**Background**

Road crews set out guide lines on new asphalt by hand, with string and chalk, before the striping machine comes. The work is slow, bends the back and puts people in traffic. Contractors need a small driverless robot that paints these thin guide lines from a digital plan. Job data and satellite corrections reach the site over the mobile network.

**Goals**

- Put the line within 10 mm of its planned place.
- Mark at 0.7 m/s.
- Carry 5 litres of road paint, up to 7 kg, and mark at least 3 km with it.
- Work 10 hours on one charge, on a 24 V supply.
- With a full load, climb and stand still on a slope of 20 degrees, also when power fails. One person must be able to push a dead robot away.
- Pass over edges and stones 20 mm high.
- Show an amber warning lamp at least 650 mm above the road. The lamp will be knocked; allow for 50 N sideways at the top.
- Have an emergency stop on top that stops both travel and paint.

**Constraints**

- Packed for transport: at most 950 mm long, 650 wide and 900 high.
- Empty mass at most 35 kg. Two people lift it into a van, and may grab it wherever a hand fits.
- Outdoor use with rain, dust and paint splashes: IP43.
- 200 robots a year, at a middle price: cost matters, but a robot that fails on site costs the contractor more.
- The maker is a sheet-metal and machining shop that buys in its drive parts and electronics. There is no money for moulds or casting dies, and assembly is by hand on benches.

# The design

**What the site asks of the machine**

I size at the brief's limits: 35 kg empty plus 7 kg of paint, 42 kg in all.

- Slope of 20 degrees: 42 × 9.81 × sin 20 = 141 N.
- Energy: a 24 V, 25 Ah pack holds 600 Wh, and 480 once it has aged to 80%, so 10 hours leave 48 W. With 20 Ah an aged pack would fall short.
- Paint: 0.7 m/s is 42 m a minute. Five litres over 3 km is 1.67 mL a metre, or 70 mL a minute.
- Carrying: a person who takes one side holds 206 N.
- Lamp: 50 N at 808 mm, 520 above the deck, gives 26 N m at the deck.

**Where the paint lands decides the layout**

Two separately driven rear wheels on a 490 mm track steer by their speed difference, and a caster carries the nose. The middle of the axle then never moves sideways, so the nozzle sits there. It also keeps its height when the nose rises over an edge.

| Choice | Taken | Alternative, and why it loses |
|---|---|---|
| Steering | two driven wheels and a caster | four fixed wheels scrub sideways in every turn |
| Nozzle | under the axle | 300 mm behind it, 1 degree of heading error moves the line 5 mm |
| Drive | geared motor inside the body | the same motor ungeared gives 0.75 N m, a seventeenth of what a wheel needs |
| Heading | two antennas, 828 mm apart | one antenna gives no heading at rest |
| Rear antenna | on a sliding arm | fixed, the robot is 980 mm long, 30 too much |
| Body | folded sheet | a moulded shell needs tooling that 200 a year can't carry |

The nozzle lies between the antennas, so an error in the front fix reaches it only by 305/828, or 37%.

**12.7 N m at each wheel**

The tyre's radius is 159 mm. The slope takes 141 × 0.159 / 2 = 11.2 N m a wheel, a ramp of 0.3 m/s² adds 1.0 and rolling about 0.5. A 0.75 N m motor through 28 to 1 at 90% gives 18.9 N m; through 20 to 1 it would give 13.5, only 6% over a guessed rolling drag. At its peak the motor could give 53 N m, so the drives keep it to the 50 that a reducer bears. At 1,600 rpm the wheel turns at 57 rpm, or 0.95 m/s.

Holding asks for half as much again as the slope takes, 1.5 × 11.2 = 16.8 N m. A 0.6 N m spring-applied brake on the motor shaft holds just that at the wheel, 0.6 × 28 = 16.8. Through 20 to 1 it would hold 12, which leaves a worn brake only 7% in hand, and a larger brake has no room between shield and encoder. The brake closes whenever power is off. Each brake has a key at the tail that, turned a quarter, lifts the brake's yoke and stays there, which leaves only the drive's own friction. At each start the controller must therefore try each motor against its closed brake, in case a key was left turned.

Each 20 mm axle runs in two 6004 bearings, 23 mm apart, with the wheel 62 mm outside the outer one. A wheel carries about 150 N. With a shock factor of three, the axle sees 450 × 62 = 28 N m, or 36 MPa, and the outer bearing 450 × 85 / 23 = 1.7 kN.

**Keeping the nose down uphill**

I estimate the centre of mass at 108 mm ahead of the axle and 250 high, so the robot tips backward at 23 degrees. On 20 degrees, 0.6 m/s² would lift the caster, hence the 0.3 m/s² ramp. The brakes know no ramp. The controller therefore limits reverse to 0.4 m/s, and to 0.15 m/s above 10 degrees of slope. This guard can fail, and nothing else would then keep the robot from falling on its back.

Two tail skids, 4 mm straps of S235 under the cradle, therefore catch it once the nose is 23 degrees up. They ride 71 mm above the road, clear of 20 mm edges and of the foot of a 20-degree slope. On that slope the centre of mass then lies 37 mm behind the wheels' contact and the skids' contact 145 mm, so they bear 412 × 37 / 145 = 105 N. They yield at 2 × 28 × 4² / 6 × 235 / 63 = 557 N, so a hard fall may bend them; its blow must be worked out before release.

**A caster post tied to two sheets**

The caster's turned post reaches from the tub's floor to the deck and is screwed to both. A kerb's blow thus loads the sheets in their planes. The lower bearing carries the nose; the upper one's outer ring floats, so the stem's nut doesn't load the balls.

**An arm for work and for the van**

The rear antenna rides on a size 15 profile rail that slides in 150 mm, which brings the length to 830. A hand knob presses a brass pad on the rail, with a jaw beneath. Two screws tie the jaw to the knob's flange, so the carriage's balls take only what closes the jaw's 0.05 mm gap. Rubber buffers end the travel.

**Fenders that people will grab**

Deck and fenders are one folded sheet, 2 mm thick. A fender's slope has no windows. With them it would keep 101 mm of metal, 96 mm from the lip, and yield at 101 × 2² / 6 × 355 / 96 = 250 N, so a jerk on top of the steady 206 N could bend it. Whole, and in S355, it yields at the root, at 208 × 2² / 6 × 355 / 106 = 464 N, more than twice the steady load. S235 would yield at 307 N.

The proper grips are the nose handle and the rear guard. The handle ends level with the front antenna and leaves 43 mm for fingers; 23 mm shorter, it would leave 20, tight in gloves.

**Metered paint**

A peristaltic pump of 20 to 120 mL a minute meters the flow, thick paint or thin, up to its pressure limit; an air-pressurised tank would not. A solenoid valve screws into the nozzle's holder with no hose after it, so dashes end sharply. A pressure switch stops the pump at 1 bar, which 70 mL a minute reaches in the nozzle's 3.4 mm long bore at about 0.25 Pa s. The buyer must name the paint's viscosity, and the bore be set by it. The 0.8 mm nozzle unscrews by hand.

**What the shop makes**

| Pieces | Material | Process and what it asks |
|---|---|---|
| Tub, cradle, hatch, skirts, tray | aluminium 5052-H32, 2 to 4 mm | laser and bend; slots and 0.7 mm of room between nested boxes |
| Deck with fenders | steel S355, 2 mm | laser and bend, from the lips inward |
| Nose bracket; arm bracket, fork, tail skids | DC01; S235 | laser and bend; the fork welded; the skids' short ends bent overlong, then cut back |
| Motor housings, shields, axle blocks, hubs, caster post | aluminium 6061-T6 | turned; related seats in one chucking, except the post, which is turned from both ends |
| Nose handle, mast foot, clamp jaw | aluminium 6061-T6 | milled |
| Rear guard, mast | aluminium 6063-T6 | rod bent soft, then aged to T6; sawn tube |
| Axles, caster stem | steel C45 | turned; the axles' seats ground |
| Nozzle, rotor shafts | stainless 303 | turned |
| Nozzle holder | brass C360 | milled |
| Control box | PA12 | printed from powder, no mould |
| Gaskets | EPDM foam | cut flat |

Bought are motors, reducers, brakes, wheels, rail, pump, valve, jug, battery, antennas, radio modules and servo drives.

**Leads and hoses**

Hoses stay outside the tub. Leads from outside enter it through glands and grommets. Each motor has one hybrid cable, plugged at the motor. The stop button has two contacts: one cuts contactor, pump and valve, the other the drives' torque. The brakes then close.

**Build and service**

1. Build the gear motors on the bench. Fit the tail skids, and the nozzle with its holder and valve, under the cradle, bolt in the gear motors, then add pump and battery hoop.
2. Fit the tub with caster, guard, handle and electronics; lower it into the cradle.
3. Close with the deck; add wheels, antennas, arm and mast.
4. Fit the hatch with control box and tray, then jug and feed hose; slide in the battery.

For service the jug comes off, and the hatch tips up 15 degrees and draws out forward. Arm and antennas stay on. A wheel comes off with five screws and passes under the fender.

**Check against the brief**

- Line within 10 mm: not shown. An RTK fix commonly strays 8 mm at one sigma, and a crossfall of 2.5% shifts antennas 350 mm up by 9 mm unless the controller corrects for tilt. These errors must be added up, then the line is to be tested on the road.
- 0.7 m/s: met, 0.95 available.
- 5 litres, 3 km: the pump covers 70 mL a minute. About 0.4 litres stay below the jug's spout, which leaves 1.5 mL a metre; whether such a line shows well enough is to be tested.
- 10 hours at 24 V: 600 / 48 = 12.5 with a new pack, and 480 / 48 = 10.0 with no reserve in one aged to 80%. Whether 48 W is enough isn't shown: pump, valve, brakes, contactor, lamp, radios and gauge take 22.5, and the draw of travel, drives and controller is still to be summed; to be tested.
- 20 degrees: driving torque met, as 18.9 against 12.7 lets the guessed 0.5 of rolling drag be ten times as much; holding torque met, 16.8 against 11.2. Standing still is missed, for want of grip: with the nose downhill the drive wheels carry only 49% of the weight, so it needs 0.34 / 0.49 = 0.7, which wet asphalt may not give. The caster needs a spring-applied lock too, with 1.5 × 67 × 0.088 = 9 N m on its wheel, and on its swivel as well, or the fork swings round and the nose slides. No lead can follow a fork that turns without end, so a rod through the post must work the lock, with a hand release that a switch reports; the power to hold it open must still be found within the 48 W. With all wheels held, tan 20 = 0.36 is enough. The model below doesn't have this lock yet, and that holds up its release. A brake stop in reverse is to be tested; from 0.15 m/s I expect about 3 degrees of nose lift, even if the wheels lock at once. The controller's limit comes first here, and the tail skids stand behind it; their catch is to be tested too.
- Pushing a dead robot: to be tested. Two keys free the brakes, but reducers and motors still turn with the wheels, and drag more through 28 to 1 than they would through 20.
- 20 mm edges: clearance and torque met, with 29 mm under the nozzle. A drive wheel, loaded with about 185 N as the nose lightens, needs 185 × 0.077 = 14 N m to climb one, against a peak of 50. From rest it also needs a grip of 77 / 139 = 0.55, which a wet edge may not give; what speed and a soft tyre add must be worked out, then tested.
- Transport size: met, 830 × 558 × 808 mm.
- 35 kg: estimated at 29; the pieces add up to nearer 33. To be weighed.
- Lifting wherever a hand fits: missed. Fenders, nose handle and rear guard serve as grips, but mast, arm, front antenna, skirts, tray and battery handle aren't sized for 206 N. A tail skid taken alone yields at 28 × 4² / 6 × 235 / 63 = 279 N, so a jerk can bend it; the skids must be of S355, which yields at 421. The 206 N must be followed from the mast through its foot into the tub's wall, from the arm through its carriage into the deck, from the front antenna through its bracket, from the skirts through their screws, from the tray through its supports into the hatch, from the battery's handle through its knob and hoop into the cradle, and from a skid into the cradle's floor, and each made to bear it. The model doesn't have this yet, which holds up its release as well.
- Lamp at 650 mm: met, the lens starts at 738. The 50 N knock: the tube holds, at 50 × 424 / 770 = 28 MPa against 170, and the foot's toe, at 26,000 / 512 = 51 against 240; the lamp's own plastic socket, 16 mm deep, and the tub's wall are to be tested.
- Emergency stop: met by its two contacts.
- IP43: to be tested.
- 200 a year without moulds: met. Price: not costed; to be done before release.

One more open point: the nose handle ends level with the front antenna, so it takes a wall's blow with it, but a bar higher than the handle still meets the antenna alone. The nose needs a guard that reaches past the antenna at its own height; the packed length leaves 120 mm for it.

design.py (build123d, millimetres) builds the pieces and their assembly, and ends with product, the parts list, where each made piece names the folder of its shop programs. Its other words: bodies: what moves as one, the first standing still; joins: how the copies of a body hold; joints: a tree, each at 0 in the pose drawn; stops: copies that meet at the end of a range; couples: gears, screws, belts and cables; followers: pushed along until they touch; rolls: how it runs on the floor; cables: drawn only; order: each copy with the way it comes from, and how far; show: about six seconds of the product at work; along: threaded on before the wire is fixed; carries: the load of its use; yearly: how many are made in a year; spec: the ratings, loads, sizes and flows of such a product; drives: what moves each axis; tools: tool points with their payload; unit: two parts of one bought reducer or screw. Part 1 of 4:

FILE: design.py
"""Road pre-marking robot: two driven rear wheels, a caster under the nose, two RTK antennas and a metered paint jet.

z is up and the origin lies on the road under the middle of the drive axle. The nose points to -y, the robot's left to +x.
"""
from math import cos, hypot, radians, sin, tan

from build123d import *


LEFT, RIGHT = SIDES = (1, -1)
CUT = Mode.SUBTRACT
BEND_R = {2: 2, 3: 4, 4: 5}  # inside radius for each sheet thickness
CLEAR = {3: 3.4, 4: 4.5, 5: 5.5, 6: 6.6, 8: 9}  # clearance holes
PITCH = {3: 0.5, 4: 0.7, 5: 0.8, 6: 1, 8: 1.25, 10: 1.5}
SLOTS = {5: (8, 6), 6: (8.6, CLEAR[6])}  # length and width of the slots where two folded pieces meet, under the screws' heads
CLINCH = {3: (4.2, 6.3, 1.5), 4: (5.4, 7.9, 2), 5: (6.4, 8.7, 2), 6: (8.7, 11, 4)}  # shank, body, height
BEARINGS = {"608": (8, 12.5, 22, 7), "6002": (15, 20.4, 32, 9), "6004": (20, 27, 42, 12)}  # bore, inner ring, outside, width
SEAT_K5, SEAT_N7 = 0.007, 0.01  # a bearing's seat stands over its nominal size on a shaft, and under it in a bore
COUNTERSINK_D, SUNK = {3: 7.4, 4: 9.6}, 0.3  # ISO 10642, its head below the face
SLIP = 0.03  # comes off a shaft or pilot that slides in
FOAM_T, GASKET_T = 3, 2  # soft EPDM foam as cut, and the gap that it is squeezed to

# Wheels
TYRE_D, TYRE_W, BEAD_D = 318, 56, 203  # ETRTO 57-203
TRACK = 490
AXLE_Z = TYRE_D / 2
TREAD_BLOCKS, SPOKES, WHEEL_PCD = 44, 5, 56
WHEEL_OFF = (3, 20)  # a wheel comes this far off its pilot, and then drops this far to pass under the fender's lip
CASTER_D, CASTER_W, CASTER_BEAD, CASTER_HUB_W, CASTER_BLOCKS = 175, 46, 100, 40, 30
SWIVEL_Y, TRAIL = -465, 45

# Tub, the box for the electronics
BODY_HALF, NEST_GAP = 172, 0.7  # inside cradle and deck flanges; the tub is smaller by room for powder coat and bending
TUB_T, TUB_Z, TUB_HALF = 3, 222, BODY_HALF - NEST_GAP
TUB_REAR, TUB_FRONT, KINK_Y, TAPER = 78 - NEST_GAP, -539, -135, 6
TUB_FLOOR = TUB_Z + TUB_T
WALL_SCREW_Z = 248
CORNER_LAP = (3.5, 2.5)  # the side walls reach this far on toward the rear and the front wall
KINK_SEAM = 0.4  # the two panels of a side wall meet this close
BEAD_R, BEAD_FOOT = 4, (8, 14)  # sealer in each seam; its foot, radius and height, covers the bend reliefs

# Cradle, which carries gear motors, battery and paint circuit
CRADLE_T, CRADLE_Z, CRADLE_REAR, CRADLE_FRONT = 4, 75, 140, -266
CRADLE_FLOOR, CRADLE_LIP, LEG_TOP = CRADLE_Z + CRADLE_T, 103, 262
SIDE_PLATE_Y, LEG_Y = (72, -62), (-205, -262)
BRACE_Z, BRACE_SCREW_Y, BRACE_SCREW_X = 95, (-165, -205, -245), 136
BRACE_T, BRACE_H, BRACE_LEGS = 3, 16, (116, 26)  # ties the side lip to the front lip
SKID_T, SKID_X, SKID_W, SKID_Y, SKID_SCREW_Y = 4, 64, 28, (54, 200), (68, 126)  # the tail skids pass beside the battery

# Deck with its fenders, and the hatch
SHEET_T, DECK_Z, DECK_R = 2, 288, 3
DECK_REAR, DECK_FLANGE, DECK_SCREW_Z, DECK_REAR_HALF = 80, 23, 273, 118
DROOP_Y, DROOP, DROOP_L = -491, 5, 54
FENDER_Z, FENDER_SLOPE, FENDER_W, FENDER_LIP, FENDER_LIP_ANGLE = 339, 55, 59, 31, 85
FENDER_FRONT = (-128, -111, -93)  # its front edge at root, ridge and lip
OPENING_HALF, OPENING_Y = 96, (-20, -412)
HATCH_OUTLINE = ((135, -2), (135, -300), (122, -438))
HATCH_T, HATCH_GAP, HATCH_FOAM_T, HATCH_SPACER_D = 3, 4, 6, 7.1  # the spacers let the screws squeeze the foam by a third
GASKET_LAP, GASKET_BED = 4, 5  # the gasket shows this far round the hatch, and lies this far under it
HATCH_Z = DECK_Z + HATCH_GAP + HATCH_T
HATCH_TILT = 15  # it is tipped up about its rear edge, and drawn out forward over the front antenna
TUB_RIM, DECK_GASKET_W, DECK_SLIT = DECK_Z - SHEET_T - GASKET_T, 12, 20
SKIRT_Y, SKIRT_L, SKIRT_DROP, SKIRT_FLARE = -305, 164, 114, 7

# Nose and tail
BAR_W, BAR_H, BAR_T, BAR_TOP = 264, 35, 6, 281
HANDLE_Z, HANDLE_H, HANDLE_REACH, HANDLE_BAR, HANDLE_SCREW_X = 261, 20, 55, 12, 86
HANDLE_EDGE, HANDLE_THREAD, GUARD_THREAD = 1.5, 13, 15
HANDLE_HALF = (104, 86, 66, 74)  # outside at the foot and in front, inside in front and at the foot
GUARD_D, GUARD_HALF, GUARD_REACH, GUARD_R, GUARD_Z = 16, 140, 56, 30, 272
PAD_T, PAD_W, PAD_Z, PAD_SCREW_Z = 4, 40, (234, 282), 245  # backs the wall where the guard lifts it

# Tray and jug
TRAY_Y, TRAY_Z, TRAY_W, TRAY_L, TRAY_H = -171, 381, 184, 302, 43
SUPPORT_X, SUPPORT_L, SUPPORT_FOOT, SUPPORT_TOP = 70, 298, 26, 22
JUG_W, JUG_L, JUG_WALL, JUG_EDGE = 176, 290, 1.5, 22
JUG_Z = TRAY_Z + SHEET_T
JUG_SIDE = ((145, 0, 24), (145, 119, 24), (34, 119, 8), (22, 142, 24), (-12, 142, 24), (-32, 98, 12), (-78, 98, 12), (-92, 142, 24),
            (-145, 142, 26), (-145, 0, 24))  # y, z, radius
NECK_Y, NECK_D, NECK_TOP, CAP_D, CAP_H = 87, 92, 150, 108, 28
SPOUT_Y, SPOUT_Z, NOTCH_W, NOTCH_Z = 154, 17, 46, 7  # the spout reaches through the tray's notch, so that the tap's nut stands free
SPOUT_NECK = (22, 24)  # diameter and length
SPOUT_D, SPOUT_PITCH, SPOUT_L = 20.955, 1.814, 12  # G1/2

# Antennas, arm and mast
ANTENNA_D, ANTENNA_H = 150, 46
STUD_D, STUD_PITCH, STUD_L, STUD_FLANGE_D, STUD_FLANGE_T = 15.875, 2.309, 14, 32, 4  # 5/8-11 UNC survey thread
STUD_RELIEF, STUD_SCREW_THREAD = (12.5, 4), 12
NOSE_BRACKET = dict(t=SHEET_T, half=26, height=45, lean=74, foot=20, y=(-25, 25))
ARM_T, ARM_CHEEK = 4, 9
ARM_BRACKET = dict(t=ARM_T, half=25, height=52, lean=78, foot=20, y=(10, 80), reach=(-44, 90))
RAIL_Z, RAIL_SIZE, RAIL_L, RAIL_PITCH, RAIL_END, RAIL_HOLES = 308, 15, 340, 60, 23, 6  # size 15 profile rail
CARRIAGE_L, CARRIAGE_W, CARRIAGE_H, CARRIAGE_HOLES, CARRIAGE_THREAD, CARRIAGE_REAR = 61.4, 34, 28, 26, 5, 90
REAR_ANTENNA_Y, BUFFER_D = 305, 10
CLAMP_Y, CLAMP_W, CLAMP_T, CLAMP_SCREW_X, KNOB_Y = (-42, 28), 40, 11.5, 14, 19
KNOB_FLANGE_D, KNOB_FLANGE_EAR, KNOB_FLANGE_T = 28, 18, 5
# The knob squeezes the rail between a brass pad, which bridges its counterbores, and a jaw under it
CLAMP_PAD_D, CLAMP_PAD_T, JAW_L, JAW_FLOOR, JAW_SLOT, JAW_PLAY = 12, 6, 18, 10, 16, 0.05
JAW_SHIM = (5, 10, 0.3)  # DIN 988, chosen from 0.1 to 0.5 thick until a feeler of JAW_PLAY just passes between jaw and rail
JAW_DEPTH = CARRIAGE_H - CLAMP_T - JAW_SHIM[2] + JAW_PLAY
STUB_AT, STUB_D, STUB_H, STUB_THREAD = (80, 52), 12, 56, (6.35, 0.706, 10)  # the remote receiver's antenna, SMA
ARM_TRAVEL = REAR_ANTENNA_Y - RAIL_PITCH - BUFFER_D / 2 - CARRIAGE_REAR
MAST_X, MAST_Y, MAST_D, MAST_WALL = 123, 84, 25, 2  # drawn tube, h9
MAST_SEAT_W, MAST_SEAT_H, MAST_SEAT_Y, MAST_SEAT_THREAD = 70, 20, (5, 60), 12  # ties the mast's foot to the tub's wall
FOOT_W, FOOT_H, FOOT_TOE, FOOT_T, FOOT_FRONT, FOOT_REAR, FOOT_SOCKET = 48, 96, -74, 8, -28, 22, 56
FOOT_SLIT, FOOT_SLIT_Z, FOOT_SAW_D, FOOT_SAW_Y, FOOT_LEAD_D, FOOT_ROOT_R, FOOT_BEVEL = 2, 62, 63, -39, 8, 9, 8
BEACON_Z, BEACON_D, BEACON_SOCKET = 711, 66, 16
FOOT_SOCKET_D = MAST_D + 0.05
MAST_Z = DECK_Z + FOOT_H - FOOT_SOCKET
MAST_L = BEACON_Z + BEACON_SOCKET - MAST_Z
BOX_Y, BOX_W, BOX_L, BOX_H, BOX_WALL, BOX_TOP = -360, 176, 64, 16, 2.5, 3.5
BOX_WINDOW, BOX_BOSS, BOX_BOSS_D = (72, 17), (80, 24), 12
STOP_X, SWITCH_X, GAUGE_X, STOP_TRAVEL = -60, -24, 38, 4

# Gear motor: distances from the centre plane, and each piece's own sizes
MOTOR_D, TIE_PCD, MOTOR_L, REDUCER_L, RATIO = 90, 80, 32, 30, 28
BLOCK_D, BLOCK_T, BLOCK_NOSE_D, BLOCK_L, BLOCK_PCD = 104, 22, 56, 48, 84
BLOCK_X = BODY_HALF - BLOCK_T
REDUCER_X = BLOCK_X - REDUCER_L
MOTOR_X = REDUCER_X - MOTOR_L
STATOR_D, STATOR_Z, STACK_L, STATOR_BORE, AIR_GAP, ROTOR_BORE = 70, 10, 10, 51, 0.6, 40
WINDING_L, HALL_T = 5, 2.5
MOTOR_ROOM, PILOT_D, PILOT_L, SHIELD_T, SHIELD_SPIGOT = 26, 50, 3, 8, 2
SHAFT_END, SHAFT_TIP, SUN_KEY_Z, BRAKE_KEY_Z = -25.5, 46, 42, -14.5
BRAKE_D, BRAKE_L, BRAKE_PCD, BRAKE_FLANGE, BRAKE_DISC, BRAKE_GAP, BRAKE_NM = 48, 14, 40, 2, 2.6, 0.2, 0.6
WAVE_D, WAVE_T, WAVE_H, WAVE_PRESS = (17.8, 21.6), 0.3, 1.2, 0.1  # the wave washer is 2.06 high when free, and presses on each side with 30 N
LEAD_HOLE, LEAD_HOLE_AT = 8, (29, 0)
ENCODER_CORNERS, ENCODER_HOLES, ENCODER_GAP, BOARD_T = ((5.5, 32), (16.5, 26)), 56, 20, 1.6  # a strip, which leaves the way to the socket free
# The end shield is a cup round brake and encoder, with the socket on its front flat and the brake's release key on its rear flat
CUP_L, CUP_ROOM, CUP_FLAT, CUP_PORT_Z, TIE_HEAD_ROOM = 25.5, 68, 43, -12, (7.5, 5.5)
COVER_T, COVER_PILOT, CUP_THREAD = 3, (63, 1.5), 7
SOCKET_D, SOCKET_FLANGE, SOCKET_SCREWS, SOCKET_PILOT_L = 20, (26, 3), 20, 4
SOCKET_MOUTH, MOTOR_PLUG_END, MOTOR_CABLE_D = (8, 18), 58, 10  # M20 x 1 for the plug's nut; 3 x 1.5 + 12 x 0.14 mm2, screened
LOOP_ANGLE, LOOP_Z = 55, -4  # the leads' slack lies between brake and wall
YOKE_T, YOKE_D, YOKE_ARM, YOKE_PIVOT, YOKE_SWING = 2, (16, 30), (30.5, 8), 4, 4  # the brake's hand release
RELEASE_D, RELEASE_L, RELEASE_BLADE, RELEASE_COLLAR, RELEASE_WING = 8, 17.5, (3, 6), (22, 3), (6, 14)  # blade and wing: thickness, length
RELEASE_RING, RELEASE_RING_GROOVE = (5.5, 1.5), (5.6, -5.5, -3.5)
RELEASE_CLIP, RELEASE_CLIP_GROOVE = (6, 12, 0.7), (6, -10.4, -9.6)  # DIN 6799
REDUCER_SPIGOT, END_PLAY, BEARING_SPAN, SEAL_D, SEAL_W = 4, 0.2, 11, 35, 7
AXLE_X, AXLE_L, AXLE_STUB_D, AXLE_STUB_L, HUB_BORE = 137, 110, 18, 16, 17
HUB_X, HUB_L, HUB_BOSS_D, HUB_FLANGE_D, HUB_FLANGE_T, HUB_PILOT_D, HUB_PILOT_L = 217, 37, 36, 72, 10, 30, 2.5
HUB_SINK_D, HUB_GRIP = 24, 31  # the end screw lies sunk in the pilot
HUB_WASHER_D, HUB_WASHER_T = 30, 3  # a hardened washer spreads the end screw's force from the axle's step over the hub
RIM_WEB, AXLE_THREAD, END_WASHER_T = 8, 19, 4
BLOCK_THREADS = {4: 13, 6: 14}
KEYS = {"sun": (2, 8, 1.2), "brake": (2, 8, 1.2), "carrier": (6, 14, 3.5), "hub": (5, 25, 3)}  # DIN 6885 A: width, length, depth in the shaft
CARRIER_KEY_Z, HUB_KEY_Z = 8.5, 95
MOTOR_NM, MOTOR_PEAK_NM, MOTOR_RPM, EFFICIENCY = 0.75, 2.1, 1600, 0.9
REDUCER_PEAK_NM = 50  # the drives limit the motors to this at the wheel

# Caster: its head is a post from the tub's floor to the deck, so that a kerb bends neither
FORK_T, FORK_GAP, FORK_CROWN, CROWN_T, FORK_TAB, FORK_Z, FORK_PCD = 3, 56, 52, 4, 24, 189, 32
STEM_FLANGE_D, STEM_FLANGE_T, STEM_SHOULDER, STEM_THREAD = 46, 7, 10, 19
STEM_RELIEF = (7.8, 3)  # diameter, length
HEAD_Z, HEAD_D, HEAD_NECK_D, HEAD_FLANGE_D, HEAD_FLANGE_T, HEAD_PCD = 198, 62, 52, 96, 8, 80
HEAD_L, HEAD_SHOULDERS, HEAD_TOP_PCD, HEAD_THREAD = DECK_Z - SHEET_T - HEAD_Z, (13, 70), 52, 12
HEAD_LAND, HEAD_STEP = 50, 1  # its top is stepped down where the nose begins to droop
DUST_CAP_D, DUST_CAP_H = 42, 20

# Battery and paint circuit
BATTERY_W, BATTERY_H, BATTERY_Y, BATTERY_CAP, BATTERY_PLUG_Z = 98, 96, (-180, 110), 30, 66  # all but its handle
PLUG_D, PLUG_L, PLUG_RING, PLUG_GROOVE, PLUG_RIB = 20, 11, (17, 2), (5, 7.7), (2, 14, 3.5)  # sealed by an O-ring, with a rib between the poles
PLUG_FLOAT, PLUG_COLLAR, PLUG_FLANGE_T, PLUG_PIN = 1.5, (6, 13, 1), 3, (4, 5)  # it floats on two collars, and its pins reach into the pack
HOOP = dict(t=SHEET_T, half=BATTERY_W / 2 + GASKET_T - BEND_R[SHEET_T], height=BATTERY_H + GASKET_T + SHEET_T, lean=90, foot=20, y=(2, 42))
HOOP_PAD, HOOP_PAD_Y = (70, 32), 24  # foam guides and holds the pack's front
BUSH_BORE, BUSH_D, BUSH_FLANGE = 7, 12, (18, 1.5)  # the knob's stud pins the pack's tail through this steel bush, and clamps only steel
PUMP_AT, PUMP_PORT_X, PUMP_PORT_Z, PUMP_HEAD_R = (-120, 92), 18, 72, 28
SENSOR_AT, SENSOR_PORT_Z, SENSOR_HALF, SENSOR_H = (-112, -170), 13, 18, 60  # the pressure switch, inside
VALVE_D, VALVE_L, VALVE_SEAT_Z, VALVE_CORE_Z, VALVE_LIFT = 22, 48, 6, 32, 1.5  # screwed into the nozzle's holder
STRAINER_AT, STRAINER_D, STRAINER_IN_Z, STRAINER_OUT_Z = (-126, 44), 40, 34, 14
BARB_D, BARB_L, HOSE_D, HOSE_BORE, FEED_D, FEED_BORE = 6.6, 16, 9, 6, 17, 12
NIPPLE_D, NIPPLE_L, COUPLING_D, COUPLING_L, COUPLING_GRIP, SLEEVE_L = 16, 20, 28, 55, 18, 26
TAP_NUT, TAP_NECK, TAP_PLUG_Z, TAP_L, TAP_PLUG = 27, (16, 29), 42, 55, 16  # it stays on the jug
HOLDER_W, HOLDER_Y, HOLDER_H, HOLDER_PORT_Z, HOLDER_SCREW_X = 50, (-26, 12), 26, -13, 17
PORT_D, PORT_PITCH, PORT_L, PORT_THREAD, WATERWAY = 10, 1, 8, 9.5, 4  # M10 x 1
HOLDER_THREAD, HOLDER_WAYS = 14, (2 - HOLDER_Y[0], HOLDER_H + HOLDER_PORT_Z + 2)  # the waterways' depths from inlet and outlet
NOZZLE_D, NOZZLE_L, NOZZLE_GRIP, NOZZLE_RELIEF, ORIFICE, ORIFICE_L = 14, 20, 11, (8.4, 2), 0.8, 4
O_RING, O_RING_SEAT_D, PORT_RING_T = (8, 1.5), 10.8, 1
LEAD_IN_L, LEAD_IN_ANGLE, LEAD_IN_R = 1.2, 20, 0.3  # the mouth of the O-ring's seat, with both edges rounded (ISO 3601-2)
LEAD_IN_D, O_RING_SEAT_L = O_RING_SEAT_D + 2 * LEAD_IN_L * tan(radians(LEAD_IN_ANGLE)), LEAD_IN_L + NOZZLE_RELIEF[1]
NOZZLE_COLLAR_D, NOZZLE_STEM_L = O_RING_SEAT_D - 0.2, LEAD_IN_L + PORT_L  # the collar carries the O-ring past the lead-in
HOLDER_PORT_THREADS = (PORT_THREAD, LEAD_IN_L + PORT_THREAD)  # the threads' depths at inlet and outlet

# Electronics
CONTROLLER_Y, CONTROLLER_W, CONTROLLER_L, CONTROLLER_HOLES, STANDOFF_L = -288, 126, 96, (116, 86), 12
SOCKETS = {"supply": (-38, -36), "stop": (-17, -37), "contactor": (6, -35), "gauge": (24, -36), "remote": (40, -36),
           "valve": (-56, -18), "pump": (-56, 2), "right drive": (-56, 22), "left drive": (56, 22), "modem": (56, -8),
           "pressure": (-34, 39), "receiver": (0, 38), "beacon": (30, 36)}
ENCODER_SOCKET = (10.5, 0)
MODULES = {"Servo drive": (100, 56, 20, 4), "RTK receiver": (96, 64, 20, 3), "Modem": (64, 46, 18, 2), "Remote receiver": (34, 22, 10, 2),
           "Contactor": (48, 30, 24, 4), "Main fuse": (44, 20, 18, 2), "Control fuse": (44, 20, 18, 2),
           "Terminal block": (84, 24, 14, 7)}  # length, width, height, terminals
EAR, EAR_T = 6, 2  # a module's screws lie this far beyond its ends
GLANDS = {12: (15, 7.2, 22), 16: (19, 10, 25), 20: (25, 13, 27)}  # across flats, bore, height
DRAIN_SLOT, DRAIN_NUT_H, DRAIN_NUT_SLOT = 3.5, 5, (3.2, 2.2)  # whichever way the nut stands, one of its six slots lies at the plug's
COAX_D, GROMMET_LIP, TIE_HEAD = 3, 2, 4.7


def spot(at, up=(0, 0, 1), across=None):
    return Location(Plane(at, x_dir=across, z_dir=up))


def ring(pcd, count, z=0, start=0):
    return [Rot(0, 0, start + 360 * k / count) * Pos(pcd / 2, 0, z) for k in range(count)]


def pairs(z, *points):
    """Seats at (x, y) and (-x, y)."""
    return [Pos(side * x, y, z) for x, y in points for side in SIDES]


def mirrored(*points):
    """A closed outline from its half at +x."""
    return [*points, *[(-x, y) for x, y in reversed(points)]]


def tub_x(y):
    return TUB_HALF - max(KINK_Y - y, 0) * tan(radians(TAPER))


def rim_z(y):
    return TUB_RIM - max(DROOP_Y - y, 0) * tan(radians(DROOP))


def on_wall(side, y, z, proud=0):
    """A place on the tub's side wall, with z pointing out of it and y up."""
    lean = radians(TAPER) * (y < KINK_Y)
    out = Vector(side * cos(lean), -sin(lean), 0)
    return spot((side * tub_x(y), y, z), out, Vector(0, 0, 1).cross(out)) * Pos(0, 0, proud)


def hat_foot_x(t, half, height, lean, **_):
    """Where the flat foot of a hat-shaped bracket begins."""
    a, arcs = radians(lean), 2 * BEND_R[t] + t
    leg = (height - t - arcs * (1 - cos(a))) / sin(a)
    return half + arcs * sin(a) + leg * cos(a), leg


def hat_seats(bracket, inset):
    x, (y0, y1) = hat_foot_x(**bracket)[0] + bracket["foot"] - 8, bracket["y"]
    return pairs(bracket["t"], (x, y0 + inset), (x, y1 - inset))


# Where the pieces stand
FLIP = Rot(180, 0, 0)
FRONT, BACK, DOWN, UP = (0, -1, 0), (0, 1, 0), (0, 0, -1), (0, 0, 1)
CRADLE, TUB, DECK, HATCH = Pos(0, 0, CRADLE_Z), Pos(0, 0, TUB_Z), Pos(0, 0, DECK_Z - SHEET_T), Pos(0, 0, HATCH_Z - HATCH_T)
DECK_GASKET = DECK * Pos(0, 0, -FOAM_T)
DRIVES = [spot((0, 0, AXLE_Z), (side, 0, 0), FRONT) for side in SIDES]  # z runs out along the axle, x forward
SWIVEL = Pos(0, SWIVEL_Y, 0)
CROWN = SWIVEL * Pos(0, 0, FORK_Z - CROWN_T)
FORK_LEGS = [SWIVEL * spot((x, 0, FORK_Z), (1, 0, 0), BACK) for x in (FORK_GAP / 2, -FORK_GAP / 2 - FORK_T)]
CASTER_AXLE = spot((0, SWIVEL_Y + TRAIL, CASTER_D / 2), (1, 0, 0), FRONT)
NOSE = Pos(0, DROOP_Y, DECK_Z - SHEET_T - DECK_R) * Rot(DROOP, 0, 0) * Pos(0, -DROOP_L / 2, DECK_R + SHEET_T)
BAR = spot((0, TUB_FRONT, BAR_TOP - BAR_H / 2), FRONT, (1, 0, 0))
HANDLE = Pos(0, TUB_FRONT - BAR_T, HANDLE_Z)
GUARD = Pos(0, TUB_REAR, GUARD_Z)
PADS = [spot((side * GUARD_HALF, TUB_REAR - TUB_T, 0), FRONT, (1, 0, 0)) for side in SIDES]
MAST_SEAT = Pos(TUB_HALF - TUB_T, 0, DECK_Z - SHEET_T)
SKIRTS = [on_wall(side, SKIRT_Y, TUB_Z) for side in SIDES]
SKIDS = [Pos(side * SKID_X, 0, CRADLE_Z - SKID_T) for side in SIDES]
LIP_Y = CRADLE_FRONT - BEND_R[CRADLE_T]
BRACES = [Pos(side * NEST_GAP / cos(radians(TAPER)), 0, 0) * on_wall(side, LIP_Y, BRACE_Z, -BRACE_T) * Rot(0, 0, 90 - 90 * side) for side in SIDES]
SUPPORTS = [Pos(0, TRAY_Y, HATCH_Z) * Rot(0, 0, turn) * Pos(SUPPORT_X, 0, 0) for turn in (0, 180)]
TRAY, JUG, BOX, FOOT = Pos(0, TRAY_Y, TRAY_Z), Pos(0, TRAY_Y, JUG_Z), Pos(0, BOX_Y, HATCH_Z), Pos(MAST_X, MAST_Y, DECK_Z)
PANEL, BEACON = BOX * Pos(0, 0, BOX_H), Pos(MAST_X, MAST_Y, BEACON_Z)
ARM, RAIL = Pos(0, 0, DECK_Z), Pos(0, REAR_ANTENNA_Y, RAIL_Z)
CARRIAGE, CLAMP = Pos(0, CARRIAGE_REAR - CARRIAGE_L / 2, RAIL_Z), Pos(0, 0, RAIL_Z + CARRIAGE_H - CLAMP_T)
JAW, KNOB_FLANGE = CLAMP * Pos(0, KNOB_Y, -JAW_SHIM[2]), CLAMP * Pos(0, KNOB_Y, CLAMP_T + ARM_T)
CLAMP_PAD = Pos(0, KNOB_Y, RAIL_Z + RAIL_SIZE)
BUFFERS = [RAIL * Pos(0, -RAIL_PITCH, RAIL_SIZE), RAIL * Pos(0, (1 - RAIL_HOLES) * RAIL_PITCH, 0) * FLIP]
RAIL_SINK_D, RAIL_SINK = 7.5, 5.3
STUDS = [NOSE * Pos(0, 0, NOSE_BRACKET["height"]), RAIL * Pos(0, 0, RAIL_SIZE)]
ANTENNAS = [stud * Pos(0, 0, STUD_FLANGE_T) * Rot(0, 0, 180) for stud in STUDS]
BATTERY = Pos(0, BATTERY_Y[0], CRADLE_FLOOR)
BATTERY_PLUG = BATTERY * spot((0, -SHEET_T, BATTERY_PLUG_Z), FRONT, (1, 0, 0))
HOOP_PADS = [BATTERY * spot((side * (BATTERY_W / 2 + GASKET_T), HOOP_PAD_Y, BATTERY_H / 2), (-side, 0, 0), UP) for side in SIDES] \
    + [BATTERY * Pos(0, HOOP_PAD_Y, BATTERY_H + GASKET_T) * FLIP]
KNOB_STUD, BATTERY_TAB, BATTERY_SOCKET = 20, 10, 12
KNOBS = [CLAMP_PAD * Pos(0, 0, CLAMP_PAD_T + KNOB_STUD), Pos(0, BATTERY_Y[1] + 18, CRADLE_FLOOR + BATTERY_TAB)]
PUMP, SENSOR, STRAINER = Pos(*PUMP_AT, CRADLE_FLOOR), Pos(*SENSOR_AT, CRADLE_FLOOR), Pos(*STRAINER_AT, DECK_Z)
STRAINER_IN = Pos(0, 0, STRAINER_IN_Z) * Rot(0, 0, 90) * Rot(0, 65, 0) * Pos(0, 0, 36)
SPOUT = spot((0, SPOUT_Y, SPOUT_Z), BACK, (1, 0, 0))
TAP, TAP_AT = JUG * SPOUT, spot((0, 0, TAP_PLUG_Z), (0, -1, 0), UP)
COUPLINGS = [TAP * Pos(0, 0, TAP_L), STRAINER * STRAINER_IN]
HOLDER = Pos(0, 0, CRADLE_Z)
HOLDER_OUTLET = Pos(0, 0, -HOLDER_H) * FLIP
HOLDER_PORT = spot((0, HOLDER_Y[0], HOLDER_PORT_Z), FRONT, (1, 0, 0))
NOZZLE, VALVE = HOLDER * Pos(0, 0, -HOLDER_H), HOLDER * HOLDER_PORT * Pos(0, 0, PORT_RING_T)
BARBS = {"strainer": spot((0, STRAINER_D / 2 + 4, STRAINER_OUT_Z), BACK), "valve": Pos(0, 0, VALVE_L),
         "pump in": spot((-PUMP_PORT_X, PUMP_HEAD_R, PUMP_PORT_Z), BACK), "pump out": spot((PUMP_PORT_X, PUMP_HEAD_R, PUMP_PORT_Z), BACK),
         "sensor in": spot((0, SENSOR_HALF, SENSOR_PORT_Z), BACK), "sensor out": spot((0, -SENSOR_HALF, SENSOR_PORT_Z), FRONT)}
HOSE_ENDS = [STRAINER * BARBS["strainer"], PUMP * BARBS["pump in"], PUMP * BARBS["pump out"], SENSOR * BARBS["sensor in"],
             SENSOR * BARBS["sensor out"], VALVE * BARBS["valve"]]
HOSE_DROP_X, HOSE_DROP_Y, VALVE_LEAD_AT, MOTOR_GLAND_Y = (-88, -24), -242, (-122, -241), -195
CONTROLLER = Pos(0, CONTROLLER_Y, TUB_Z + STANDOFF_L)
# Power lies at the rear and radio in front; every screw and terminal is reached through the hatch
MODULE_AT = {name: [Pos(x, y, TUB_FLOOR) * Rot(0, 0, angle) for x, y, angle in places] for name, places in {
    "Servo drive": [(side * 68, -85, 90) for side in SIDES], "RTK receiver": [(-30, -377, 0)], "Modem": [(-90, -290, 90)], "Remote receiver": [(64, -380, 0)],
    "Contactor": [(-18, -62, 90)], "Main fuse": [(0, -190, 0)], "Control fuse": [(0, -160, 0)], "Terminal block": [(18, -81, 90)]}.items()}
CUP_X = MOTOR_X - SHIELD_T
CUP_SOCKET, CUP_RELEASE = (spot((way * CUP_FLAT, 0, CUP_PORT_Z), (way, 0, 0), UP) for way in (1, -1))
MOTOR_SOCKETS, RELEASES = ([drive * Pos(0, 0, CUP_X) * port for drive in DRIVES] for port in (CUP_SOCKET, CUP_RELEASE))
YOKE_HINGE = spot((YOKE_PIVOT, 0, -BRAKE_L - YOKE_T / 2), FRONT)
MOTOR_GLANDS = [spot((side * (CUP_X + CUP_PORT_Z), MOTOR_GLAND_Y, TUB_Z), DOWN) for side in SIDES]
TUB_GLANDS = {"sensor": spot((*SENSOR_AT, TUB_Z), DOWN), "valve": spot((*VALVE_LEAD_AT, TUB_Z), DOWN),
              "pump": spot((-80, TUB_REAR, WALL_SCREW_Z), BACK), "beacon": spot((80, TUB_REAR, WALL_SCREW_Z), BACK)}
BATTERY_GLAND, DRAIN = spot((0, -222, TUB_Z), DOWN), spot((130, -110, TUB_Z), DOWN)
GROMMETS = {"front": on_wall(RIGHT, -505, WALL_SCREW_Z), "whip": on_wall(RIGHT, -178, WALL_SCREW_Z), "rear": spot((-30, TUB_REAR, WALL_SCREW_Z), BACK)}
CRADLE_GROMMET = Pos(*VALVE_LEAD_AT, CRADLE_FLOOR)
WHIP, STUB = Pos(-154, -150, DECK_Z), Pos(*STUB_AT, DECK_Z)


def leaning(side, y, low_r, high_r, span, rise, tilt):
    """The place of a thing that lies with one round edge on the hatch and another on a fender's slope."""
    a, s, r = radians(tilt), radians(FENDER_SLOPE), DECK_R
    z = HATCH_Z + low_r + span * sin(a) + rise * cos(a)
    x = BODY_HALF + ((z - DECK_Z - r) * cos(s) + r - high_r) / sin(s) - span * cos(a) + rise * sin(a)
    return Pos(side * x, y, HATCH_Z + low_r) * Rot(0, 0, 90 - 90 * side) * Rot(0, -tilt, 0)


REMOTE_EDGE, REMOTE_GRIP, REMOTE_SPAN, REMOTE_GRIP_Y, PHONE_W, PHONE_L, PHONE_T = 16, 20, 72, 56, 76, 160, 10
REMOTE_Y, PHONE_Y = -57, -100
REMOTE = leaning(RIGHT, REMOTE_Y, REMOTE_EDGE, REMOTE_GRIP, REMOTE_SPAN, REMOTE_GRIP - REMOTE_EDGE, 10)
PHONE = leaning(LEFT, PHONE_Y, PHONE_T / 2, PHONE_T / 2, PHONE_W - PHONE_T, 0, 14)


def on_drives(x, *seats):
    return [drive * Pos(0, 0, x) * seat for drive in DRIVES for seat in seats or [Location()]]


def ears(name):
    return [Pos(side * (MODULES[name][0] / 2 + EAR), 0, EAR_T) for side in SIDES]


TIES, COVER_SEATS, ENCODER_SEATS = ring(TIE_PCD, 4, start=30), ring(TIE_PCD, 4, start=45), ring(ENCODER_HOLES, 2, start=90)
BLOCK_SEATS, WHEEL_SEATS = ring(BLOCK_PCD, 4, BLOCK_T, 45), ring(WHEEL_PCD, SPOKES, HUB_L)
SOCKET_HOLES = ring(SOCKET_SCREWS * 2 ** 0.5, 4, start=45)
BRAKE_HOLES = ring(BRAKE_PCD, 3, start=30)
BRAKE_SEATS = [hole * Pos(0, 0, -BRAKE_L) * FLIP for hole in BRAKE_HOLES]
HEAD_SEATS, HEAD_TOP_SEATS, FORK_SEATS = ring(HEAD_PCD, 4, TUB_Z - HEAD_Z, 45), ring(HEAD_TOP_PCD, 2, HEAD_L), ring(FORK_PCD, 4, start=45)
MAST_HOLE, MAST_HOLE_D = spot((0, MAST_D / 2, MAST_L - BEACON_SOCKET / 2), BACK), 2.4  # pilot for the beacon's tapping screw
BEACON_SEAT = spot((0, MAST_D / 2 + 4, BEACON_SOCKET / 2), BACK)
GUARD_SEATS = [spot((side * GUARD_HALF, 0, 0), FRONT) for side in SIDES]
HANDLE_SEATS = [spot((side * HANDLE_SCREW_X, 0, 0), BACK) for side in SIDES]
PUMP_SEATS, SENSOR_SEATS, STRAINER_SEATS = pairs(4, (34, 0)), pairs(4, (20, 0)), pairs(4, (26, 0))
FOOT_SEATS = pairs(FOOT_T, (15, -64), (15, -45))
FOOT_CLAMP_SEATS = [spot((FOOT_W / 2, -20, z), (1, 0, 0)) for z in (68, 86)]
MAST_SEAT_SIDE = [spot((0, y, -MAST_SEAT_H / 2), (1, 0, 0)) for y in (MAST_SEAT_Y[0] + 9, MAST_SEAT_Y[1] - 9)]
MAST_SEAT_TOP = [MAST_SEAT.inverse() * FOOT * seat * Pos(0, 0, -FOOT_T - SHEET_T) for seat in FOOT_SEATS]
CLAMP_SEATS, JAW_SEATS = pairs(CLAMP_T + ARM_T, (13, -6), (13, -35)), pairs(0, (CLAMP_SCREW_X, 0))
BOX_SEATS = [seat * FLIP for seat in pairs(-HATCH_T, *[(BOX_BOSS[0], side * BOX_BOSS[1]) for side in SIDES])]
HOLDER_SEATS = pairs(CRADLE_T, (HOLDER_SCREW_X, -7))
PLUG_SEATS, PLUG_GRIP = pairs(0, (20, 0)), PLUG_FLANGE_T + 0.1 + PLUG_COLLAR[2]

# Sets of screws: the screw, and the seats of their heads. All machine screws go in with medium thread lock, which is not drawn
SCREWS = {
    "cradle": ("ISO7380 M6x12", [on_wall(side, y, WALL_SCREW_Z, NEST_GAP + CRADLE_T) for side in SIDES for y in (55, -45, -218, -249)]),
    "brace": ("ISO7380 M5x10", [on_wall(side, y, BRACE_Z, NEST_GAP + CRADLE_T) for y in BRACE_SCREW_Y for side in SIDES]
              + [spot((side * BRACE_SCREW_X, LIP_Y - CRADLE_T, BRACE_Z), FRONT) for side in SIDES]),
    "skirt": ("ISO7380 M5x8", [on_wall(side, y, WALL_SCREW_Z, SHEET_T) for side in SIDES for y in (-325, -445)]),
    "tail skid": ("ISO7380 M6x12", [skid * spot((0, y, 0), DOWN) for skid in SKIDS for y in SKID_SCREW_Y]),
    "deck": ("ISO7380 M5x10", [on_wall(side, y, DECK_SCREW_Z, NEST_GAP + SHEET_T) for side in SIDES for y in (-172, -258, -335, -462)]
             + [spot((side * 100, DECK_REAR, DECK_SCREW_Z), BACK, (1, 0, 0)) for side in SIDES]),
    "bar": ("ISO4762 M6x16", [spot((side * 115, TUB_FRONT - BAR_T, 267), FRONT) for side in SIDES]),
    "handle": ("ISO4762 M6x20", [HANDLE * seat * Pos(0, 0, BAR_T + TUB_T) for seat in HANDLE_SEATS]),
    "guard": ("ISO4762 M6x20", [GUARD * seat * Pos(0, 0, TUB_T + PAD_T) for seat in GUARD_SEATS]),
    "pad": ("ISO7380 M6x12", [spot((side * GUARD_HALF, TUB_REAR, PAD_SCREW_Z), BACK) for side in SIDES]),
    "mast seat": ("ISO7380 M6x12", [MAST_SEAT * seat * Pos(0, 0, TUB_T) for seat in MAST_SEAT_SIDE]),
    "hatch": ("ISO7380 M4x10", pairs(HATCH_Z, (124, -13), (108, -167), (108, -219), (112, -427))),
    "support": ("ISO7380 M5x8", pairs(HATCH_Z + SHEET_T, (86, TRAY_Y + 137), (86, TRAY_Y - 137))),
    "tray": ("ISO7380 M4x8", pairs(JUG_Z, (54, TRAY_Y + 136), (54, TRAY_Y - 136))),
    "box": ("TAPPING 2.9x9.5", [BOX * seat for seat in BOX_SEATS]),
    "nose bracket": ("ISO7380 M4x8", [NOSE * seat for seat in hat_seats(NOSE_BRACKET, 13)]),
    "arm bracket": ("ISO7380 M5x10", [ARM * seat for seat in hat_seats(ARM_BRACKET, 14)]),
    "carriage": ("ISO7380 M4x8", [CARRIAGE * seat for seat in ring(CARRIAGE_HOLES * 2 ** 0.5, 4, CARRIAGE_H + ARM_T, 45)]),
    "clamp block": ("ISO7380 M4x10", [CLAMP * seat for seat in CLAMP_SEATS]),
    "jaw": ("ISO7380 M5x35", [KNOB_FLANGE * seat * Pos(0, 0, KNOB_FLANGE_T) for seat in JAW_SEATS]),
    "rear buffer": ("ISO4762 M4x20", [BUFFERS[0] * Pos(0, 0, -RAIL_SIZE) * FLIP]),
    "front buffer": ("ISO4762 M4x16", [BUFFERS[1] * Pos(0, 0, RAIL_SINK - RAIL_SIZE) * FLIP]),
    "front stud": ("ISO7380 M4x10", [STUDS[0] * Pos(0, 0, -SHEET_T) * FLIP]),
    "rear stud": ("ISO4762 M4x25", [RAIL * FLIP]),
    "foot": ("ISO4762 M5x20", [FOOT * seat for seat in FOOT_SEATS]),
    "foot clamp": ("ISO4762 M5x40", [FOOT * seat for seat in FOOT_CLAMP_SEATS]),
    "beacon": ("TAPPING 2.9x9.5", [BEACON * BEACON_SEAT]),
    "strainer": ("ISO7380 M4x10", [STRAINER * seat for seat in STRAINER_SEATS]),
    "pump": ("ISO4762 M4x12", [PUMP * seat for seat in PUMP_SEATS]),
    "sensor": ("ISO4762 M4x12", [SENSOR * seat for seat in SENSOR_SEATS]),
    "holder": ("ISO10642 M4x16", [HOLDER * seat * Pos(0, 0, -SUNK) for seat in HOLDER_SEATS]),
    "hoop": ("ISO7380 M4x10", [BATTERY * seat for seat in hat_seats(HOOP, 8)]),
    "plug": ("ISO4762 M3x10", [BATTERY_PLUG * seat * Pos(0, 0, PLUG_GRIP) for seat in PLUG_SEATS]),
    "modules": ("ISO7380 M4x8", [at * ear for name, places in MODULE_AT.items() for at in places for ear in ears(name)]),
    "controller": ("ISO4762 M3x8", [CONTROLLER * seat for seat in pairs(BOARD_T, *[(CONTROLLER_HOLES[0] / 2, s * CONTROLLER_HOLES[1] / 2) for s in SIDES])]),
    "head": ("ISO7380 M6x12", [SWIVEL * Pos(0, 0, HEAD_Z + TUB_T) * seat for seat in HEAD_SEATS]),
    "head top": ("ISO7380 M5x12", [SWIVEL * Pos(0, 0, HEAD_Z + SHEET_T) * seat for seat in HEAD_TOP_SEATS]),
    "fork": ("ISO7380 M5x10", [CROWN * seat * FLIP for seat in FORK_SEATS]),
    "caster axle": ("ISO4762 M8x75", [CASTER_AXLE * Pos(0, 0, FORK_GAP / 2 + FORK_T)]),
    "block": ("ISO4762 M6x16", on_drives(BLOCK_X + CRADLE_T, *BLOCK_SEATS)),
    "tie": ("ISO4762 M4x100", [seat * FLIP for seat in on_drives(CUP_X - CUP_L + TIE_HEAD_ROOM[1], *TIES)]),
    "brake": ("ISO4762 M3x20", on_drives(CUP_X, *BRAKE_SEATS)),
    "socket": ("ISO4762 M3x8", [at * hole * Pos(0, 0, SOCKET_FLANGE[1]) for at in MOTOR_SOCKETS for hole in SOCKET_HOLES]),
    "encoder": ("ISO4762 M3x30", [seat * FLIP for seat in on_drives(CUP_X - ENCODER_GAP - BOARD_T, *ENCODER_SEATS)]),
    "cover": ("ISO10642 M3x8", [seat * FLIP for seat in on_drives(CUP_X - CUP_L - COVER_T + SUNK, *COVER_SEATS)]),
    "axle end": ("ISO7380 M8x20", on_drives(HUB_X + HUB_GRIP + END_WASHER_T)),
    "wheel": ("ISO7380 M6x16", on_drives(HUB_X + RIM_WEB, *WHEEL_SEATS)),
}
# Sets that go into clinch nuts: the sheet that carries the nuts, and the grip from the head to that sheet's far face
CLINCHED = {
    "cradle": ("Tub-1", CRADLE_T + NEST_GAP + TUB_T), "skirt": ("Tub-1", SHEET_T + TUB_T), "deck": ("Tub-1", SHEET_T + NEST_GAP + TUB_T), "bar": ("Tub-1", BAR_T + TUB_T),
    "modules": ("Tub-1", EAR_T + TUB_T), "brace": ("Corner brace", CRADLE_T + BRACE_T), "nose bracket": ("Deck-1", 2 * SHEET_T),
    "arm bracket": ("Deck-1", ARM_T + SHEET_T), "pad": ("Guard pad", TUB_T + PAD_T), "strainer": ("Deck-1", 4 + SHEET_T),
    "support": ("Hatch-1", SHEET_T + HATCH_T), "tray": ("Tray support", 2 * SHEET_T), "pump": ("Cradle-1", 4 + CRADLE_T),
    "sensor": ("Cradle-1", 4 + CRADLE_T), "hoop": ("Cradle-1", SHEET_T + CRADLE_T), "tail skid": ("Cradle-1", SKID_T + CRADLE_T), "plug": ("Battery hoop-1", PLUG_GRIP + SHEET_T),
}


def size_of(screw):
    d, length = screw.split()[1].lstrip("M").split("x")
    return round(float(d)), float(length)


def seats(key):
    return SCREWS[key][1]


# Features that many pieces share; each works on the part being built

def disc(d, z0, z1, mode=Mode.ADD):
    with Locations((0, 0, (z0 + z1) / 2)):
        Cylinder(d / 2, abs(z1 - z0), mode=mode)


def slab(x, y, z, mode=Mode.ADD):
    with Locations((sum(x) / 2, sum(y) / 2, sum(z) / 2)):
        Box(*(abs(b - a) for a, b in (x, y, z)), mode=mode)


def outline(plane, points, radius=0):
    """A polygon; a corner takes its own third number as its radius, or else the common one."""
    with BuildSketch(plane) as sketch:
        Polygon(*[p[:2] for p in points], align=None)
        for p in points:
            if r := p[2] if len(p) > 2 else radius:
                fillet(sketch.vertices().sort_by_distance((*p[:2], 0))[0], r)
    return sketch.sketch


def pad(plane, points, height, radius=0, mode=Mode.ADD):
    extrude(outline(plane, points, radius), amount=height, dir=plane.z_dir, mode=mode)


def oblong(x0, x1, y0, y1):
    return [(x0, y0), (x1, y0), (x1, y1), (x0, y1)]


def turn(profile, mode=Mode.ADD):
    """Revolves (diameter, z) corners about z."""
    revolve(outline(Plane.XZ, [(d / 2, *rest) for d, *rest in profile]), Axis.Z, mode=mode)


def bore(places, d, depth, frame=Location()):
    """Holes down from each place; frame is where the piece stands, if the places are the product's."""
    with Locations(*[frame.inverse() * place for place in places]):
        disc(d, 0.5, -depth, CUT)


def screw_holes(frame, clear=(), clinch=()):
    for key in (*clear, *clinch):
        d = size_of(SCREWS[key][0])[0]
        bore(seats(key), CLEAR[d] if key in clear else CLINCH[d][0], CLINCHED[key][1] + 1 if key in CLINCHED else 12, frame)


def screw_slots(frame, key):
    """Slots along the wall, for a set of screws that goes into another folded piece."""
    with BuildSketch(*[Plane(frame.inverse() * seat) for seat in seats(key)]) as slots:
        SlotOverall(*SLOTS[size_of(SCREWS[key][0])[0]])
    extrude(slots.sketch, amount=CLINCHED[key][1], both=True, mode=CUT)


def tapped(places, d, thread, pitch=None):
    """Blind tapped holes, drilled three pitches deeper than the thread."""
    pitch = pitch or PITCH[d]
    bore(places, d, thread)
    bore(places, round(d - pitch, 1), thread + 3 * pitch)


def relief(size, z):
    """The groove in which a thread ends, above the shoulder at z."""
    d, length = size
    turn(oblong(d, d + 8, z, z + length), CUT)


def fold(plane, t, a, b, angle, r=None):
    """Bends the sheet that lies on plane along its edge a to b, up for a positive angle, with the sheet on the edge's right.
    Gives the next panel's plane: x along the edge from a, y away from the bend."""
    start = plane.from_local_coords(a)
    edge = plane.from_local_coords(b) - start
    beyond = Plane(start, x_dir=edge, z_dir=plane.z_dir)
    r = r or BEND_R[t]
    lift = t + r if angle > 0 else -r
    axis = Axis(start + plane.z_dir * lift, edge * (1 if angle > 0 else -1))
    revolve(outline(Plane(start, x_dir=edge, z_dir=-beyond.y_dir), oblong(0, edge.length, 0, t)), axis, abs(angle))
    return Plane(beyond.location * Pos(0, 0, lift) * Rot(angle, 0, 0) * Pos(0, 0, -lift))


def flange(plane, t, a, b, angle, height, radius=0, r=None):
    """A bend and a rectangular panel behind it."""
    panel, length = fold(plane, t, a, b, angle, r), hypot(b[0] - a[0], b[1] - a[1])
    pad(panel, [(0, 0), (length, 0), (length, height, radius), (0, height, radius)], t)
    return panel

def lattice(plane, t, middle, count, pitch, base, height, slant=0):
    """A row of triangular windows that point up and down by turns."""
    with BuildSketch(plane) as windows:
        for k in range(count):
            way = (-1) ** k * height / 2
            with Locations(Location(middle, slant) * Pos((k - (count - 1) / 2) * pitch, 0)):
                Polygon((-base / 2, -way), (base / 2, -way), (0, way), align=None)
        fillet(windows.vertices(), 1)
    extrude(windows.sketch, amount=t, dir=plane.z_dir, mode=CUT)


def hat(t, half, height, lean, foot, y, reach=None):
    """A hat-shaped bracket that stands on z = 0 along y; where its top reaches further, its legs run on as tapered cheeks. Gives the plane of its top."""
    top, (y0, y1), leg = Plane.XY.offset(height - t), reach or y, hat_foot_x(t, half, height, lean)[1]
    pad(top, oblong(-half, half, y0, y1), t)
    for a, b in (((half, y1), (half, y0)), ((-half, y0), (-half, y1))):
        wall, (u0, u1) = fold(top, t, a, b, -lean), sorted(abs(end - a[1]) for end in y)
        cheeks = [(y1 - y0, ARM_CHEEK), (u1, leg - 5), (u1, leg), (u0, leg), (u0, leg - 5), (0, ARM_CHEEK)]
        pad(wall, [(0, 0), (y1 - y0, 0), *(cheeks if reach else cheeks[2:4])], t)
        flange(wall, t, (u0, leg), (u1, leg), lean, foot, 4)
    return top


def keyway(key, d, z):
    """The pocket for a parallel key, on the +x side of a shaft of diameter d."""
    width, length, depth = KEYS[key]
    with BuildSketch(Plane.YZ.offset(d / 2 - depth)) as pocket:
        with Locations((0, z)):
            SlotOverall(length, width, rotation=90)
    extrude(pocket.sketch, amount=width, mode=CUT)


def key_top(key, d):
    return d / 2 - KEYS[key][2] + KEYS[key][0] + 0.3


def key_slot(key, d, z0, z1):
    slab((0, key_top(key, d)), (-KEYS[key][0] / 2, KEYS[key][0] / 2), (z0, z1), CUT)


def hexagon(across, z0, z1, mode=Mode.ADD):
    with BuildSketch(Plane.XY.offset(z0)) as section:
        RegularPolygon(across / 2, 6, major_radius=False)
    extrude(section.sketch, amount=z1 - z0, mode=mode)


def rod(d, corners, radius, hollow=0, mode=Mode.ADD):
    """A round rod or hose along a line with rounded corners."""
    with BuildLine() as path:
        FilletPolyline(*corners, radius=radius)
    with BuildSketch(Plane(corners[0], z_dir=Vector(corners[1]) - Vector(corners[0]))) as section:
        Circle(d / 2)
        if hollow:
            Circle(hollow / 2, mode=CUT)
    sweep(section.sketch, path.wire(), mode=mode)


def barb(at, d=BARB_D, length=BARB_L):
    with Locations(at):
        disc(HOSE_BORE, -8, length)
        disc(d, length - 5, length - 2)


def nipple(at):
    """The plug of a garden quick coupling, with the groove for its pawls."""
    with Locations(at):
        disc(NIPPLE_D - 1, 0, NIPPLE_L)
        disc(NIPPLE_D, 0, 4)
        disc(NIPPLE_D, 7, NIPPLE_L)


# Chassis

def make_tub():
    """Its rim follows the deck all round. The caster's head is bedded in a film of sealer, which is not drawn"""
    t, r = TUB_T, BEND_R[TUB_T]
    inset, slant = t + r, (t + r) / cos(radians(TAPER))
    rear, front, side_x = TUB_REAR - inset, TUB_FRONT + inset, TUB_HALF - inset
    edge = lambda side, y: (side * (tub_x(y) - slant), y)
    high = lambda z: z - TUB_Z - inset
    with BuildPart() as tub:
        pad(Plane.XY, mirrored((side_x, rear), (side_x, KINK_Y + KINK_SEAM), edge(LEFT, KINK_Y), edge(LEFT, front)), t)
        for side in SIDES:
            for way, corner, kink, lap in ((side, (side * side_x, rear), (side * side_x, KINK_Y + KINK_SEAM), CORNER_LAP[0]),
                                           (-side, edge(side, front), edge(side, KINK_Y), CORNER_LAP[1])):
                wall, length = fold(Plane.XY, t, *[corner, kink][::way], 90), (Vector(corner) - Vector(kink)).length
                droop = [(DROOP_Y - front, high(TUB_RIM))] if corner[1] < DROOP_Y else []
                butt = length + KINK_SEAM / 2
                shape = [(0, 0), (length, 0), (butt, 3), (butt, high(TUB_RIM)), *droop, (-lap, high(rim_z(corner[1] - lap))), (-lap, 3 + lap), (0, 3)]
                pad(wall, [(u if way == 1 else length - u, v) for u, v in shape], t)
        for way, (x, y) in ((1, (side_x, rear)), (-1, edge(LEFT, front))):
            wall = fold(Plane.XY, t, (-way * x, y), (way * x, y), 90)
            pad(wall, [(x + u, v) for u, v in mirrored((x, 0), (x, 3), (x + 6, 9), (x + 6, high(rim_z(y + way * inset))))], t)
        screw_holes(TUB, clear=("handle", "guard", "pad", "mast seat", "head"), clinch=("cradle", "skirt", "deck", "bar", "modules"))
        bore(seats("controller"), CLINCH[3][0], STANDOFF_L + 3, TUB)
        bore([SWIVEL * Pos(0, 0, TUB_FLOOR)], HEAD_D + 0.4, t + 1, TUB)
        bore([*TUB_GLANDS.values(), DRAIN], 12.2, t + 1, TUB)
        bore([BATTERY_GLAND], 16.2, t + 1, TUB)
        bore(MOTOR_GLANDS, 20.2, t + 1, TUB)
        bore(GROMMETS.values(), 12, t + 1, TUB)
    return tub.part


def seam(side, y, x, aft, angle):
    """The foot of the inner corner in which two walls meet at an angle; x halves it. aft is where the first wall runs, from +y inward."""
    return Pos(side * x, y, TUB_FLOOR) * Rot(0, 0, 90 + side * (aft + angle / 2))


SEAMS = {name: (angle, rim_z(y) - TUB_FLOOR - 1, [seam(side, y, x, aft, angle) for side in SIDES]) for name, y, x, aft, angle in (
    ("Rear", TUB_REAR - TUB_T, TUB_HALF - TUB_T, 90, 90),
    ("Side", KINK_Y + TUB_T * tan(radians(TAPER / 2)), TUB_HALF - TUB_T, 0, 180 - TAPER),
    ("Front", TUB_FRONT + TUB_T, tub_x(TUB_FRONT + TUB_T) - TUB_T / cos(radians(TAPER)), -TAPER, 90 + TAPER))}


def make_sealer(name):
    """A bead up one of the tub's six seams, laid on the inside after coating"""
    (angle, height, _), (foot_r, foot_h), far = SEAMS[name], BEAD_FOOT, 2 * BEAD_FOOT[0]
    with BuildPart() as bead:
        turn([(0, 0), (2 * foot_r, 0), (2 * foot_r, foot_h), (2 * BEAD_R, foot_h + foot_r - BEAD_R), (2 * BEAD_R, height), (0, height)])
        for side in SIDES:
            wall = Plane.XZ.rotated((0, 0, side * (90 - angle / 2)))
            extrude(outline(wall, [(0, 0, BEND_R[TUB_T]), (far, 0), (far, height), (0, height)]), amount=far, both=True, mode=Mode.INTERSECT)
    return bead.part


def make_cradle():
    t, r = CRADLE_T, BEND_R[CRADLE_T]
    side_x, low, tall = BODY_HALF - r, CRADLE_LIP - CRADLE_Z - t - r, LEG_TOP - CRADLE_Z - t - r
    edge = lambda side, y: (side * (tub_x(y) + (NEST_GAP - r) / cos(radians(TAPER))), y)
    with BuildPart() as cradle:
        pad(Plane.XY, mirrored((side_x, CRADLE_REAR), (side_x, KINK_Y + 2), edge(LEFT, KINK_Y - 2), edge(LEFT, CRADLE_FRONT)), t)
        for side in SIDES:
            for ends, (y0, y1) in (([(side * side_x, CRADLE_REAR), (side * side_x, KINK_Y + 2)], SIDE_PLATE_Y), ([edge(side, KINK_Y - 2), edge(side, CRADLE_FRONT)], LEG_Y)):
                wall, length = fold(Plane.XY, t, *ends[::side], 90), (Vector(ends[1]) - Vector(ends[0])).length
                u0, u1 = ends[0][1] - y0, ends[0][1] - y1
                front = [(length, low, 4), (u1 + 25, low, 12), (u1, low + 40, 12), (u1, tall, 6)] if length - u1 > 30 else [(length, tall, 6)]
                shape = [(0, 0), (length, 0), *front, (u0, tall, 6), (u0, low + 40, 12), (u0 - 25, low, 12), (0, low, 4)]
                pad(wall, [(u if side == LEFT else length - u, *rest) for u, *rest in shape], t)
        lip = edge(LEFT, CRADLE_FRONT)[0]
        flange(Plane.XY, t, (lip, CRADLE_FRONT), (-lip, CRADLE_FRONT), 90, low, 4)
        screw_holes(CRADLE, clear=("brace", "block", "holder"), clinch=("pump", "sensor", "hoop", "tail skid"))
        screw_slots(CRADLE, "cradle")
        with Locations(*HOLDER_SEATS):
            CounterSinkHole(CLEAR[4] / 2, COUNTERSINK_D[4] / 2, t, 90)
        bore([KNOBS[1]], CLINCH[6][0], BATTERY_TAB + t + 1, CRADLE)
        bore(on_drives(BODY_HALF + t), BLOCK_NOSE_D + 0.4, t + 1, CRADLE)
        pad(Plane.XY, oblong(*HOSE_DROP_X, HOSE_DROP_Y - 7, HOSE_DROP_Y + 14), t, 6, CUT)  # ways for the valve's hose and lead
        bore([CRADLE_GROMMET], 12, t + 1, CRADLE)
        for window in ((95, 140, -235, -70), (-35, 35, -150, -45), (-35, 35, 30, 95), (95, 140, 20, 115)):  # drains
            pad(Plane.XY, oblong(*window), t, 10, CUT)
    return cradle.part


def make_corner_brace():
    """x runs aft from the corner, along the side lip."""
    t, angle, half = BRACE_T, 90 - TAPER, BRACE_H / 2
    start = (BEND_R[t] + t) * tan(radians(angle / 2))
    with BuildPart() as brace:
        pad(Plane.XY, [(start, -half), (BRACE_LEGS[0], -half, 3), (BRACE_LEGS[0], half, 3), (start, half)], t)
        flange(Plane.XY, t, (start, -half), (start, half), -angle, BRACE_LEGS[1], 3)
        screw_holes(BRACES[0], clinch=("brace",))
    return brace.part


def make_tail_skid():
    """Catches the robot when it tips back. Its end is turned up, so that the road meets a round edge."""
    t, half, (front, rear) = SKID_T, SKID_W / 2, SKID_Y
    with BuildPart() as skid:
        pad(Plane.XY, [(-half, front, 6), (half, front, 6), (half, rear), (-half, rear)], t)
        flange(Plane.XY, t, (-half, rear), (half, rear), 45, 8, 4)
        screw_holes(SKIDS[0], clear=("tail skid",))
    return skid.part
